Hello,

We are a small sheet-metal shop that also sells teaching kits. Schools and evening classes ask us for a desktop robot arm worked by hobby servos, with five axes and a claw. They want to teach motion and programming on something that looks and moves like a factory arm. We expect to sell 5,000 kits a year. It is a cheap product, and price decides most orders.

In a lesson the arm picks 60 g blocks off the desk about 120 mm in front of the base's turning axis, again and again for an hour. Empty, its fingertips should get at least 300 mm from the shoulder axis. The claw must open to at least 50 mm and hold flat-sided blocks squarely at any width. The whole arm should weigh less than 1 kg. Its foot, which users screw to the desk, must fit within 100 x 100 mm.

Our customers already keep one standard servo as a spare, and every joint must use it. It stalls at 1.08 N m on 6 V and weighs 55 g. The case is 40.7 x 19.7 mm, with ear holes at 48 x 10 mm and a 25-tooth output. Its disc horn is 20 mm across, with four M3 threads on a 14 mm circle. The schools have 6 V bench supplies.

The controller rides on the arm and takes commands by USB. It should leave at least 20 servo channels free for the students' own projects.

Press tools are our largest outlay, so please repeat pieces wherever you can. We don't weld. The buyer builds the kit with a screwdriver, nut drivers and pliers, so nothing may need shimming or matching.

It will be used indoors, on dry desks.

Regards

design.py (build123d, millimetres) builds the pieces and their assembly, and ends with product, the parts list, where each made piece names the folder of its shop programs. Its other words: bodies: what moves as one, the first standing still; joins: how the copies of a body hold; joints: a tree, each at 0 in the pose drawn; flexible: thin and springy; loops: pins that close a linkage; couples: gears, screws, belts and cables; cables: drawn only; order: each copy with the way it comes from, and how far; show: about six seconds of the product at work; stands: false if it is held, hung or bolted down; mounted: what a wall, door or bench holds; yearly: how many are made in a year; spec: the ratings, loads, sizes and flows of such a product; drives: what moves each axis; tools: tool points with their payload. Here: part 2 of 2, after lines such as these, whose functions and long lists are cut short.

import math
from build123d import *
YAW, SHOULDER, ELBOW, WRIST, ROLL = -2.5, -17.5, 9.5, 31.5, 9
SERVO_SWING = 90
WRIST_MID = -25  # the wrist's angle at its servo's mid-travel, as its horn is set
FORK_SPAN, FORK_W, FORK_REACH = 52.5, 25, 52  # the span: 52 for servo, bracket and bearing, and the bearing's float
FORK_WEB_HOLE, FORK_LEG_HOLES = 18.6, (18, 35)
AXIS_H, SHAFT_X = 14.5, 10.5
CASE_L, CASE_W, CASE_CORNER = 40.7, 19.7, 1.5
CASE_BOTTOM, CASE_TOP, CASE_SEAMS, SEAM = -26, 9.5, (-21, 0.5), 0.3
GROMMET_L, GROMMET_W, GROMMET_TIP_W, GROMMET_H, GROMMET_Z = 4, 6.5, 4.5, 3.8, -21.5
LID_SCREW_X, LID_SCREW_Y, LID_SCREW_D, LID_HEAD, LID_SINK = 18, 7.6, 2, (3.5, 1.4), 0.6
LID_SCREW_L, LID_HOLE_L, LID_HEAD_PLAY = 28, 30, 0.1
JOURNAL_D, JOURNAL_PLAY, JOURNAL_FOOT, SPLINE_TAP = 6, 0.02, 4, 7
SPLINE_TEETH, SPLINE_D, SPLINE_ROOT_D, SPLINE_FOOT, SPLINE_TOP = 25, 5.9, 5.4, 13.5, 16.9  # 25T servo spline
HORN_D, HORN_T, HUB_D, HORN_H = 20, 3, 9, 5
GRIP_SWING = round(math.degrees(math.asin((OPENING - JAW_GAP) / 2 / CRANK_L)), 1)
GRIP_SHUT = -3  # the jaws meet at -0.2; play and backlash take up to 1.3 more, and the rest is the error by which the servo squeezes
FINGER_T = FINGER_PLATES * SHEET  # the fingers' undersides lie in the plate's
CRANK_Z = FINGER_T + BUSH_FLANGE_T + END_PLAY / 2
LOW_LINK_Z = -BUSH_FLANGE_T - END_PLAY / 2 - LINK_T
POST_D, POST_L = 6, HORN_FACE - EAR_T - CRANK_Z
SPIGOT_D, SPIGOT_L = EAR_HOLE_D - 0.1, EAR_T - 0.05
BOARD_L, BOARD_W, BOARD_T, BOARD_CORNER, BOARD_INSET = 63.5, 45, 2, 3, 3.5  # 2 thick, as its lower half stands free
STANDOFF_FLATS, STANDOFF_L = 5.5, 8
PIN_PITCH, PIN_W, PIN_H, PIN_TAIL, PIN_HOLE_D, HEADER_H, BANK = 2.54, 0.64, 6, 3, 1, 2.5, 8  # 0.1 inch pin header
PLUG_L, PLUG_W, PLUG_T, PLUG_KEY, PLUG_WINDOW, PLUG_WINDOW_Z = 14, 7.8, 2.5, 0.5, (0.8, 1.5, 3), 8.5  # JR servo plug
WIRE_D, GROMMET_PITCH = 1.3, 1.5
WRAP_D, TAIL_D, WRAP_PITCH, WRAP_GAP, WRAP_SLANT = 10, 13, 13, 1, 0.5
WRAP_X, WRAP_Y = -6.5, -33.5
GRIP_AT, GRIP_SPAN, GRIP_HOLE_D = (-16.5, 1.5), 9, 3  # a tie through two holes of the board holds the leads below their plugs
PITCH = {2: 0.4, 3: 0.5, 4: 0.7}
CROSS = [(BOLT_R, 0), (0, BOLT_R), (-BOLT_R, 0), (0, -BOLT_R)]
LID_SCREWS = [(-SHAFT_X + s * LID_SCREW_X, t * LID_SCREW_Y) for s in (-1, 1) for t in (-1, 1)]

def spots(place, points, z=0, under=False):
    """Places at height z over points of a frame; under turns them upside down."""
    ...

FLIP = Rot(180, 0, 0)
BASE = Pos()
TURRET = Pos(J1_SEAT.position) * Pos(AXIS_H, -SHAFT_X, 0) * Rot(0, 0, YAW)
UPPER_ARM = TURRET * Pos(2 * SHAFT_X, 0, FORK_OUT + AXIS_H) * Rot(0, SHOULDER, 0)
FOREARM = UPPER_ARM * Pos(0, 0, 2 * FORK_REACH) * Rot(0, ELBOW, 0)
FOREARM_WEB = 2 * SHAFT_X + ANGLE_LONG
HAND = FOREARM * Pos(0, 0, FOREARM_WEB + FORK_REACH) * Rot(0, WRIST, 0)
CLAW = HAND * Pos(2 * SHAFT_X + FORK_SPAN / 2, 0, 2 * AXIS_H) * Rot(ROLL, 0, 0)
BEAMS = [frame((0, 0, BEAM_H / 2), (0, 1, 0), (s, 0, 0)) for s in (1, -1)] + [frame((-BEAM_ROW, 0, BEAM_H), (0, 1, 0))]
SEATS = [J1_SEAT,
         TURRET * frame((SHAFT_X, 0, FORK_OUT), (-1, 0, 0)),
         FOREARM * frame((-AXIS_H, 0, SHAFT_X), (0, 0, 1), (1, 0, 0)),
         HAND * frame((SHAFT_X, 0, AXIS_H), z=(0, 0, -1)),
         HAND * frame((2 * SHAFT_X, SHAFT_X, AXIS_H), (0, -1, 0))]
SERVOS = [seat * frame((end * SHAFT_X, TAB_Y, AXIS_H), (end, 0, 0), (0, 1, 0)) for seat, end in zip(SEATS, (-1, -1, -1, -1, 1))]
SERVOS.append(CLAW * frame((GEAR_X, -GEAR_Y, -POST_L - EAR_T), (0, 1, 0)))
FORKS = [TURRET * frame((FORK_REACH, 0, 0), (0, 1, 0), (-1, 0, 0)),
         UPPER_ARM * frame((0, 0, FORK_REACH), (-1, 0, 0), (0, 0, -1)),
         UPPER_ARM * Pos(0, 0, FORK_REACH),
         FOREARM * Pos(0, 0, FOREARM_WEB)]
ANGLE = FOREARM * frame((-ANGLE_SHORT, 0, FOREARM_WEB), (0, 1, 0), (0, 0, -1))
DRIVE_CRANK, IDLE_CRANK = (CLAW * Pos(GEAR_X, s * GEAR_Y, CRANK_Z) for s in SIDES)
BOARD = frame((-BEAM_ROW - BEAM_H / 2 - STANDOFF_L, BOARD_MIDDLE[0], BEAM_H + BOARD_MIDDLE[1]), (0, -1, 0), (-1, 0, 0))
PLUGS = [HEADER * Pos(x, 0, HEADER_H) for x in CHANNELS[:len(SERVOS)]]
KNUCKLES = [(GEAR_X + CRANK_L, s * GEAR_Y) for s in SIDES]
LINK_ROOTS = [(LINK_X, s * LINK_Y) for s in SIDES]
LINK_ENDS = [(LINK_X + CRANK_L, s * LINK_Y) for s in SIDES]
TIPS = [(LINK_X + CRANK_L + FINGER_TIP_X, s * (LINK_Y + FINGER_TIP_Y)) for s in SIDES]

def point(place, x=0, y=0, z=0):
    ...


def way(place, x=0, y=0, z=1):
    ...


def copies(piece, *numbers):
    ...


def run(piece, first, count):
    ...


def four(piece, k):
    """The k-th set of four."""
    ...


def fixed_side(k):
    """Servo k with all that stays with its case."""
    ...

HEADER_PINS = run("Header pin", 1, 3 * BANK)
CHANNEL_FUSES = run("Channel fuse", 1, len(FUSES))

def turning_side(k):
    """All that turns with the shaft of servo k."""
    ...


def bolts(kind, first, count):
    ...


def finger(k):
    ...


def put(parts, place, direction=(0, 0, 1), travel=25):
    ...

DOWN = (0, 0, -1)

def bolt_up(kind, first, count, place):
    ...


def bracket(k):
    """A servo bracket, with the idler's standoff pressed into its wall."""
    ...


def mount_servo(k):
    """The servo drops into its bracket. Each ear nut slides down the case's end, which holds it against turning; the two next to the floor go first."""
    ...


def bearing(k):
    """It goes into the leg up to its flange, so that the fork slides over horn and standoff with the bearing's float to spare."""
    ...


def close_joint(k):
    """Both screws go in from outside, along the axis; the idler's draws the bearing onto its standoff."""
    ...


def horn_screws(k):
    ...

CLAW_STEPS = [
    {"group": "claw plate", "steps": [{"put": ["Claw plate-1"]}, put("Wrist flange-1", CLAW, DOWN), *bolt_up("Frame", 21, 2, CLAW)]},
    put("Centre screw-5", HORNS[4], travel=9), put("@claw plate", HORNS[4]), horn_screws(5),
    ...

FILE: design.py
# Every screw in metal that has no lock nut goes in with medium thread locker
ORDER = [
    {"put": ["Beam-1"]}, put("Beam-2", BEAMS[1]), *bolt_up("Frame", 1, 6, BEAMS[0]),
    {"group": "yaw unit", "steps": [
        # The standoffs' screws are held inside the beam, and a nut driver runs the standoffs onto them from outside
        {"put": ["Beam-3"]}, {"put": run("Standoff screw", 1, 3), "path": [way(BOARD, z=-7), way(BOARD, y=25)]}, put(run("Standoff", 1, 3), BOARD),
        bracket(1), put("@bracket 1", SEATS[0]), *bolt_up("Seat", 4, 1, SEATS[0]), *bolt_up("Seat", 1, 3, SEATS[0]), *mount_servo(1),
        {"group": "yaw fork", "steps": [{"put": ["Long U-1"]}, bearing(1)]}, put("@yaw fork", FORKS[0], DOWN, 40), *close_joint(1)]},
    put("@yaw unit", BASE), *bolt_up("Frame", 7, 6, BEAMS[2]),
    bracket(2), put("@bracket 2", SEATS[1]), horn_screws(1), *mount_servo(2),
    {"group": "upper arm", "steps": [{"put": ["Long U-2"]}, put("Long U-3", FORKS[2]), *bolt_up("Frame", 13, 4, FORKS[1]), bearing(2), bearing(3)]},
    put("@upper arm", UPPER_ARM, travel=40), horn_screws(2), *close_joint(2),
    {"group": "forearm", "steps": [
        {"put": ["Long U-4"]}, put("L bracket-1", ANGLE), *bolt_up("Frame", 17, 4, ANGLE), bearing(4),
        bracket(3), put("@bracket 3", SEATS[2]), *bolt_up("Seat", 5, 4, SEATS[2]), *mount_servo(3)]},
    put("@forearm", FOREARM, travel=45), horn_screws(3), *close_joint(3),
    {"group": "hand", "steps": [*bracket(4)["steps"], put("Servo bracket-5", SEATS[4]), *bolt_up("Wrist", 1, 4, SEATS[3]), *mount_servo(4), *mount_servo(5), *CLAW_STEPS]},
    put("@hand", FOREARM, travel=50), horn_screws(4), *close_joint(4),
    {"group": "controller", "steps": [
        {"put": ["Controller board-1"]}, put(CHANNEL_FUSES, BOARD, travel=7), {"group": "header", "steps": [{"put": ["Servo header-1"]}, put(HEADER_PINS, BOARD, travel=7)]},
        put("@header", BOARD), put("Supply terminal-1", BOARD)]},
    put("@controller", BOARD), put(run("Board screw", 1, 3), BOARD),
    *[put(name, BOARD, travel=10) for name in run("Servo plug", 1, 6)],
    {"put": [*run("Cable tie", 1, 2), "Board tie-1"], "in_place": "tied"},
]

FRAMES = {"base": BASE, "turret": TURRET, "upper arm": UPPER_ARM, "forearm": FOREARM, "hand": HAND, "claw": CLAW}


def course(stations):
    """Stations (body, x, y, z in that link's frame) as (body, place, direction)."""
    points = [(FRAMES[body] * Pos(*at)).position for body, *at in stations]
    steps = [(b - a).normalized() for a, b in zip(points, points[1:])]
    tangents = [(before + after).normalized() for before, after in zip(steps[:1] + steps, steps + steps[-1:])]
    return list(zip([body for body, *at in stations], points, tangents))


def sideways(path, across):
    """A direction square to the path at each station, carried along it without twist."""
    return [across := (across - to * across.dot(to)).normalized() for body, at, to in path]


def cable(d, finish, through):
    return {"d": d, "finish": finish, "through": [[body, [round(v, 2) for v in at], [round(v, 4) for v in to]] for body, at, to in through]}


# Grommets and three ties hold the harness; between them it hangs free, and each station follows the nearest link
# Free length against the most that any pose needs round the brackets: board to upper arm 254 for 230, forearm to the claw's grommet 144 for 128; it passes the elbow on its axis
# The spiral wrap, from the claw's servo down the horn side and round to the controller; it thickens below the elbow
WRAP_WAY = [
    ("claw", 8, 2, -29), ("hand", 50, -10, 10), ("hand", 44, -24, 19), ("hand", 32, -34, 22), ("hand", 18, -38, 16), ("forearm", 3, -38, 94),
    ("forearm", WRAP_X, WRAP_Y, FOREARM_WEB + FORK_LEG_HOLES[1]), ("forearm", -9, WRAP_Y, 58), ("forearm", -9, -35, 30), ("forearm", -8, -36, 8),
    ("upper arm", -7, -36, 97), ("upper arm", WRAP_X, WRAP_Y, FORK_REACH + FORK_LEG_HOLES[0]), ("upper arm", -7, -35, 50), ("upper arm", -13, -37, 34),
    ("turret", -20, -29, 48), ("base", -43, -39, 99), ("base", -63, -39, 77), ("base", -82, -37, 56), ("base", -95, -26, 47), ("base", -98, -10, 48), ("base", -96, 4, 52)]
# Out of the wrap the leads run bare, side by side, under the board's tie; only slack lies between it and the plugs
BARE_WAY = [("base", -91, 11, 46), ("base", -80, 11, 41), *[("base", *point(BOARD, GRIP_AT[0], GRIP_AT[1] + up, out)) for up, out in ((-7, 11), (0, BOARD_T + 1.75 * WIRE_D), (5.5, 8), (6, 14))]]
HARNESS = course(WRAP_WAY + BARE_WAY)
HARNESS_ACROSS = sideways(HARNESS[::-1], Vector(0, 0, -1))[::-1]
THICKENS_AT, PLUG_LOOP_R = 11, 5.5

# Each lead's own way from its grommet, and the station at which it enters the wrap
LEAD_WAYS = [
    ([("base", 0, -33, 59), ("base", 14, -39, 70), ("base", 19, -41, 92), ("turret", 15, -33, 38), ("turret", -2, -34, 40), ("base", -30, -41, 103)], 16),
    ([("turret", 41, 12, 47), ("turret", 35, 6, 57), ("turret", 22, 3, 66), ("turret", 8, -2, 74), ("turret", -8, -14, 75), ("turret", -13, -28, 68)], 14),
    ([("forearm", -1, 11, -20), ("upper arm", -8, -2, 83), ("upper arm", -5, -12, 69), ("upper arm", -9, -19, 63),
      ("upper arm", -16, -22, 71), ("upper arm", -17, -31, 72), ("upper arm", -12, -35, 58)], 13),
    ([("hand", -21, 9, 1), ("forearm", -23, -10, 102), ("forearm", -28, -30, 93), ("forearm", -24, -33, 76), ("forearm", -19, -32, 56)], 8),
    ([("hand", 13, -20, 30), ("hand", 24, -25, 28), ("hand", 28, -29, 14), ("hand", 20, -33, 6), ("forearm", 6, -33, 90), ("forearm", 3, -31, 80), ("forearm", -2, -32, 68)], 7),
    ([("claw", 25, 8, -35), ("claw", 20, 15, -38), ("claw", 12, 15, -38), ("claw", 8, 8, -35)], 0),
]
WIRE_COLOURS = ("brown plastic", "red plastic", "orange plastic")
LAYERS = (2.5, 1.5, 0.5, -0.5, -1.5, -2.5)  # in the wrap, in the order of their plugs
LEAD_BODIES = ("base", "turret", "forearm", "hand", "hand", "claw")


def wrap_turns(k):
    """The wrap from station k to the next."""
    (body, start, heading), (onto, end, ending) = HARNESS[k:k + 2]
    d = min(WRAP_D + max(k - THICKENS_AT, 0), TAIL_D)
    if body != onto:
        return [cable(d, "black plastic", HARNESS[k:k + 2])]
    line = Spline(start, end, tangents=(heading, ending))
    count, gap, slant = max(round(line.length / WRAP_PITCH), 1), WRAP_GAP / 2 / line.length, HARNESS_ACROSS[k] * WRAP_SLANT
    ends = [(line @ (n / count + gap) + slant, line @ ((n + 1) / count - gap) - slant) for n in range(count)]
    return [cable(d, "black plastic", [(body, at, (b - a).normalized()) for at in (a, b)]) for a, b in ends]


def lead(k):
    """The three wires of servo k, side by side from its grommet through the wrap to its plug."""
    own, enters = LEAD_WAYS[k]
    body, grommet = LEAD_BODIES[k], SERVOS[k] * Pos(CASE_L / 2 - SHAFT_X + GROMMET_L, 0, GROMMET_Z)
    free = course([(body, *point(FRAMES[body].inverse() * grommet)), *own, WRAP_WAY[enters]])[:-1]
    free[0] = (body, grommet.position, Vector(way(grommet, 1, 0, 0)))
    flat = sideways(free, Vector(way(grommet, 0, 1, 0)))
    hand = math.copysign(1, flat[-1].dot(HARNESS_ACROSS[enters]))
    bundled = [(body, at + across.cross(to) * LAYERS[k] * WIRE_D, to) for (body, at, to), across in zip(HARNESS, HARNESS_ACROSS)][enters:]
    loop = [PLUGS[k] * Pos(0, -PLUG_LOOP_R, PLUG_L + 8) * Rot(turn, 0, 0) * Pos(0, -PLUG_LOOP_R) for turn in (0, -90)] + [PLUGS[k] * Pos(0, 0, z) * FLIP for z in (PLUG_L, PIN_H)]
    path = [*free, *bundled, *[("base", place.position, Vector(way(place))) for place in loop]]
    spread = [flat[0] * hand * GROMMET_PITCH, *[v * hand * WIRE_D for v in flat[1:]], *[v * WIRE_D for v in HARNESS_ACROSS[enters:]],
              *[Vector(way(place, 0, -pitch, 0)) for place, pitch in zip(loop, (WIRE_D, WIRE_D, PIN_PITCH, PIN_PITCH))]]
    return [cable(WIRE_D, colour, [(body, at + step * n, to) for (body, at, to), step in zip(path, spread)]) for n, colour in zip((1, 0, -1), WIRE_COLOURS)]


CABLES = [*[wire for k in range(len(SERVOS)) for wire in lead(k)], *[turn for k in range(len(WRAP_WAY) - 1) for turn in wrap_turns(k)]]


def made(folder, material="aluminium 5052-H32", **more):
    return {"folder": folder, "material": material, "finish": "aluminium", **more}


def thread(d, start, end, male=False, at=(0, 0)):
    return {"male": male, "d": d, "pitch": PITCH[d], "from": [*at, start], "to": [*at, end]}


def pan(d, length):
    return {"bought": f"JIS B1111 M{d}x{length} cross-recessed pan head screw", "material": "steel", "finish": "nickel", "threads": [thread(d, 0, -length, True)]}


def hinge(name, on, moves, place, axis, **more):
    return {"name": name, "type": "hinge", "on": on, "moves": moves, "at": point(place), "axis": way(place, *axis), **more}


def swing(angle):
    return [-SERVO_SWING - angle, SERVO_SWING - angle]


SERVO = "MG996R metal-gear servo 6 V 1.08 N m"
BEARING = "F693ZZ flanged ball bearing 3x8x4"
PIN_HEADER = "pin header 3x8, 2.54 mm, 3 A a pin"
AXES = ("base yaw", "shoulder", "elbow", "wrist pitch", "wrist roll", "grip")
LINKS = ("right top link", "left top link", "right bottom link", "left bottom link")
FINGER_NAMES = ("right finger", "left finger")
STALL, RUNS_COOL = 1.08, 0.54  # N m at 6 V; a hobby servo has no continuous rating, and bears half its stall torque for long
AT_TABLE, CARRYING = {"shoulder": 41, "elbow": 80, "wrist pitch": -32}, {"shoulder": 15, "elbow": 70, "wrist pitch": -30}

product = {
    "name": "Six-servo aluminium robot arm",
    "yearly": 5000,
    "pieces": {
        "Beam": made("beam"), "Long U": made("long_u"), "Servo bracket": made("servo_bracket"), "L bracket": made("l_bracket"),
        "Claw plate": made("claw_plate"), "Wrist flange": made("wrist_flange"), "Drive crank": made("drive_crank"), "Idle crank": made("idle_crank"),
        "Finger plate": made("finger_plate"), "Link": made("link"),
        "Post": made("post", "aluminium 6061-T6", threads=[thread(3, 0, POST_L + SPIGOT_L)]),
        "Spacer": made("spacer", "aluminium 6061-T6"), "Pivot bush": made("pivot_bush", "brass C360", finish="brass"),
        "Controller board": {"folder": "controller_board", "material": "FR4", "finish": "black plastic"},
        "Servo case": {"bought": SERVO, "material": "PA6-GF30", "finish": "black plastic", "grams": 50,
                       "threads": [thread(LID_SCREW_D, CASE_BOTTOM + LID_SINK, CASE_BOTTOM + LID_SINK + LID_HOLE_L, at=at) for at in LID_SCREWS]},
        "Servo output": {"bought": SERVO, "material": "brass", "finish": "brass", "grams": 3, "threads": [thread(3, SPLINE_TOP, SPLINE_TOP - SPLINE_TAP)]},
        "Servo lid screw": {"bought": "M2x28 pan head screw, comes in the servo", "material": "steel", "finish": "nickel", "grams": 0.5, "threads": [thread(LID_SCREW_D, 0, -LID_SCREW_L, True)]},
        "Bearing inner": {"bought": BEARING, "material": "bearing steel 100Cr6", "finish": "steel", "grams": 0.3},
        "Bearing outer": {"bought": BEARING, "material": "bearing steel 100Cr6", "finish": "steel", "grams": 0.6},
        "Horn": {"bought": "25T disc horn, 20 across, 4 x M3 on 14", "material": "aluminium 6061-T6", "finish": "aluminium", "threads": [thread(3, 0, -HORN_T, at=at) for at in CROSS]},
        "Idler standoff": {"bought": "STANDOFF M3x3"},
        "Standoff screw": pan(3, 5), "Tip screw": pan(3, 10), "Pivot screw": pan(3, 18), "Ear screw": pan(4, 8),
        **{name: pan(3, 6) for name in ("Centre screw", "Horn screw", "Wrist screw", "Post screw", "Claw servo screw", "Board screw")},
        **{name: pan(3, 8) for name in ("Frame screw", "Seat screw", "Turret screw", "Idler screw")},
        **{name: {"bought": "ISO4032 M3"} for name in ("Frame nut", "Seat nut", "Tip nut")},
        "Wrist nut": {"bought": "ISO4035 M3"},  # thin, so that a screw passes it and still ends 0.65 under the servo
        "Ear nut": {"bought": "ISO4032 M4"}, "Lock nut": {"bought": "ISO10511 M3"},
        "Servo header": {"bought": PIN_HEADER, "material": "PBT-GF30", "finish": "black plastic"},
        "Header pin": {"bought": PIN_HEADER, "material": "brass", "finish": "nickel"},
        "Supply terminal": {"bought": "screw terminal block, 3 ways, 5 mm, 16 A", "material": "PA6", "finish": "#2456b0 plastic", "grams": 2.5},
        "Channel fuse": {"bought": "resettable fuse 1206, 1.5 A hold, 3 A trip", "material": "FR4", "finish": "#2f6b3a plastic", "grams": 0.02},
        "Servo plug": {"bought": "JR servo plug, 3 ways, 2.54 mm, 3 A", "material": "PA6", "finish": "black plastic", "grams": 0.4},
        "Standoff": {"bought": "nylon hexagon standoff M3x8", "material": "PA6", "finish": "white plastic", "threads": [thread(3, 0, STANDOFF_L)]},
        **{name: {"bought": "cable tie 2.5 x 100", "material": "PA6", "finish": "black plastic", "flexible": True} for name in ("Cable tie", "Board tie")},
    },
    "bodies": {
        "base": run("Beam", 1, 3) + fixed_side(1),
        "turret": turning_side(1) + fixed_side(2),
        "upper arm": turning_side(2) + turning_side(3) + bolts("Frame", 13, 4) + ["Cable tie-1"],
        "forearm": fixed_side(3) + turning_side(4) + bolts("Frame", 17, 4) + bolts("Seat", 5, 4) + ["L bracket-1", "Cable tie-2"],
        "hand": fixed_side(4) + fixed_side(5) + bolts("Wrist", 1, 4),
        "claw": (turning_side(5) + fixed_side(6) + bolts("Frame", 21, 2) + ["Claw plate-1", "Wrist flange-1"] + run("Spacer", 1, 3) + copies("Pivot bush", 5, 6, 7, 10, 11)
                 + [name for piece in ("Post", "Post screw", "Claw servo screw") for name in four(piece, 1)] + run("Pivot screw", 5, 3) + run("Lock nut", 5, 3)),
        "drive crank": turning_side(6) + ["Drive crank-1"],
        "idle crank": ["Idle crank-1"],
        **{name: finger(k) for k, name in enumerate(FINGER_NAMES, 1)},
        **{name: [f"Link-{k}"] for k, name in enumerate(LINKS, 1)},
    },
    "joins": [*[[name, "Controller board-1", "solder"] for name in (*HEADER_PINS, *CHANNEL_FUSES, "Supply terminal-1")], *[[name, "Servo header-1", "press"] for name in HEADER_PINS],
              *[[f"Servo plug-{k // 3 + 1}", name, "press"] for k, name in enumerate(HEADER_PINS[:3 * len(PLUGS)])],  # spring contacts grip the pins and pull off by hand
              *[[f"Idler standoff-{k}", f"Servo bracket-{k}", "press"] for k in range(1, 5)],
              ["Cable tie-1", "Long U-3", "tie"], ["Cable tie-2", "Long U-4", "tie"], ["Board tie-1", "Controller board-1", "tie"]],
    "joints": [
        hinge("base yaw", "base", "turret", TURRET, (0, 0, 1), range=swing(YAW)),
        hinge("shoulder", "turret", "upper arm", UPPER_ARM, (0, 1, 0), range=swing(SHOULDER)),
        hinge("elbow", "upper arm", "forearm", FOREARM, (0, 1, 0), range=swing(ELBOW)),
        hinge("wrist pitch", "forearm", "hand", HAND, (0, 1, 0), range=swing(WRIST - WRIST_MID)),
        hinge("wrist roll", "hand", "claw", CLAW, (1, 0, 0), range=swing(ROLL)),
        # The claw's servo turns 180 degrees like the others; the controller keeps it between shut and fully open
        hinge("grip", "claw", "drive crank", DRIVE_CRANK, DOWN, range=[GRIP_SHUT, GRIP_SWING]),
        hinge("idle crank", "claw", "idle crank", IDLE_CRANK, DOWN),
        *[hinge(name, crank, name, place, DOWN) for name, crank, place in zip(FINGER_NAMES, ("drive crank", "idle crank"), spots(CLAW, KNUCKLES, CRANK_Z))],
        *[hinge(name, "claw", name, place, DOWN) for name, place in zip(LINKS, spots(CLAW, LINK_ROOTS, CRANK_Z) + spots(CLAW, LINK_ROOTS, LOW_LINK_Z))],
    ],
    "loops": [{"between": [name, held], "at": point(place), "axis": way(CLAW)}
              for name, held, place in zip(LINKS, 2 * FINGER_NAMES, spots(CLAW, LINK_ENDS, CRANK_Z) + spots(CLAW, LINK_ENDS, LOW_LINK_Z))],
    "couples": [{"follows": "idle crank", "drive": "grip", "ratio": -1, "between": ["Idle crank-1", "Drive crank-1"]}],
    # The speed is that without load
    "drives": [{"joint": name, "by": [f"Servo case-{k}", f"Servo output-{k}"], "rated": RUNS_COOL, "peak": STALL, "speed": 430, "brake": False} for k, name in enumerate(AXES, 1)],
    # Working envelope with 60 g: without pause up to 120 from the base's axis, where shoulder and elbow run cool; for seconds up to 275 from the shoulder.
    # Stretched out level the arm asks 0.9 N m of the shoulder, and with 60 g about 1.1, which stalls it: a program only passes through that pose, unloaded
    "tools": [{"on": "Claw plate-1", "at": point(CLAW, TIPS[0][0], 0, FINGER_T / 2), "payload_kg": 0.06}],
    # Servo rail: 6 V, 15 A with all six stalled, from a bench supply through the lead's stop switch (16 A) to the screw terminal (16 A), through a 15 A fuse, two P-channel FETs that block a reversed supply,
    # and the board's inner planes. Each of the 32 channels has a resettable fuse (1.5 A hold, 3 A trip), which guards pin, plug and lead and cuts off a servo left stalled.
    # Logic rail: 3.3 V, 0.1 A, from the board's regulator, which the servo rail, the terminal's third way or USB feeds.
    # Commands come by USB or the serial header; a TVS array at the USB socket clamps its two data lines and VBUS
    # Base yaw, shoulder, elbow, wrist pitch, wrist roll, grip: channels 1 to 6 of the header, in this order, 2.5 A each at stall.
    # Each has a lead of three 22 AWG wires (brown ground, red 6 V, orange pulse); its motor's bridge and its potentiometer are inside its case.
    # The ways are 350 to 580 long: each servo's lead of 320 plugs into an extension of 100 or 300 inside the wrap, and is drawn in one length with it
    # The arm has no brakes, sensors or fan: the stop switch in the supply's lead stops it, and it then sinks under its own weight.
    "cables": CABLES,
    "order": ORDER,
    "show": [
        {"move": {"base yaw": -40, "grip": GRIP_SWING, "wrist roll": -ROLL, **CARRYING}, "seconds": 1.1},
        {"move": AT_TABLE, "seconds": 0.9},
        {"move": {"grip": 20}, "seconds": 0.3},
        {"move": CARRYING, "seconds": 1},
        {"move": {"base yaw": 55, "wrist roll": 70}, "seconds": 0.9},
        {"move": AT_TABLE, "seconds": 0.9},
        {"move": {"grip": 50}, "seconds": 0.3},
        {"move": {name: 0 for name in AXES}, "seconds": 1.5},
    ],
    "stands": False, "mounted": ["Beam-1", "Beam-2"],  # screwed to the table through the bottom flanges, with the user's own screws
    "spec": {"grams": 860, "volts": 6},  # estimated: 825 g for the arm and 35 g for the controller
}
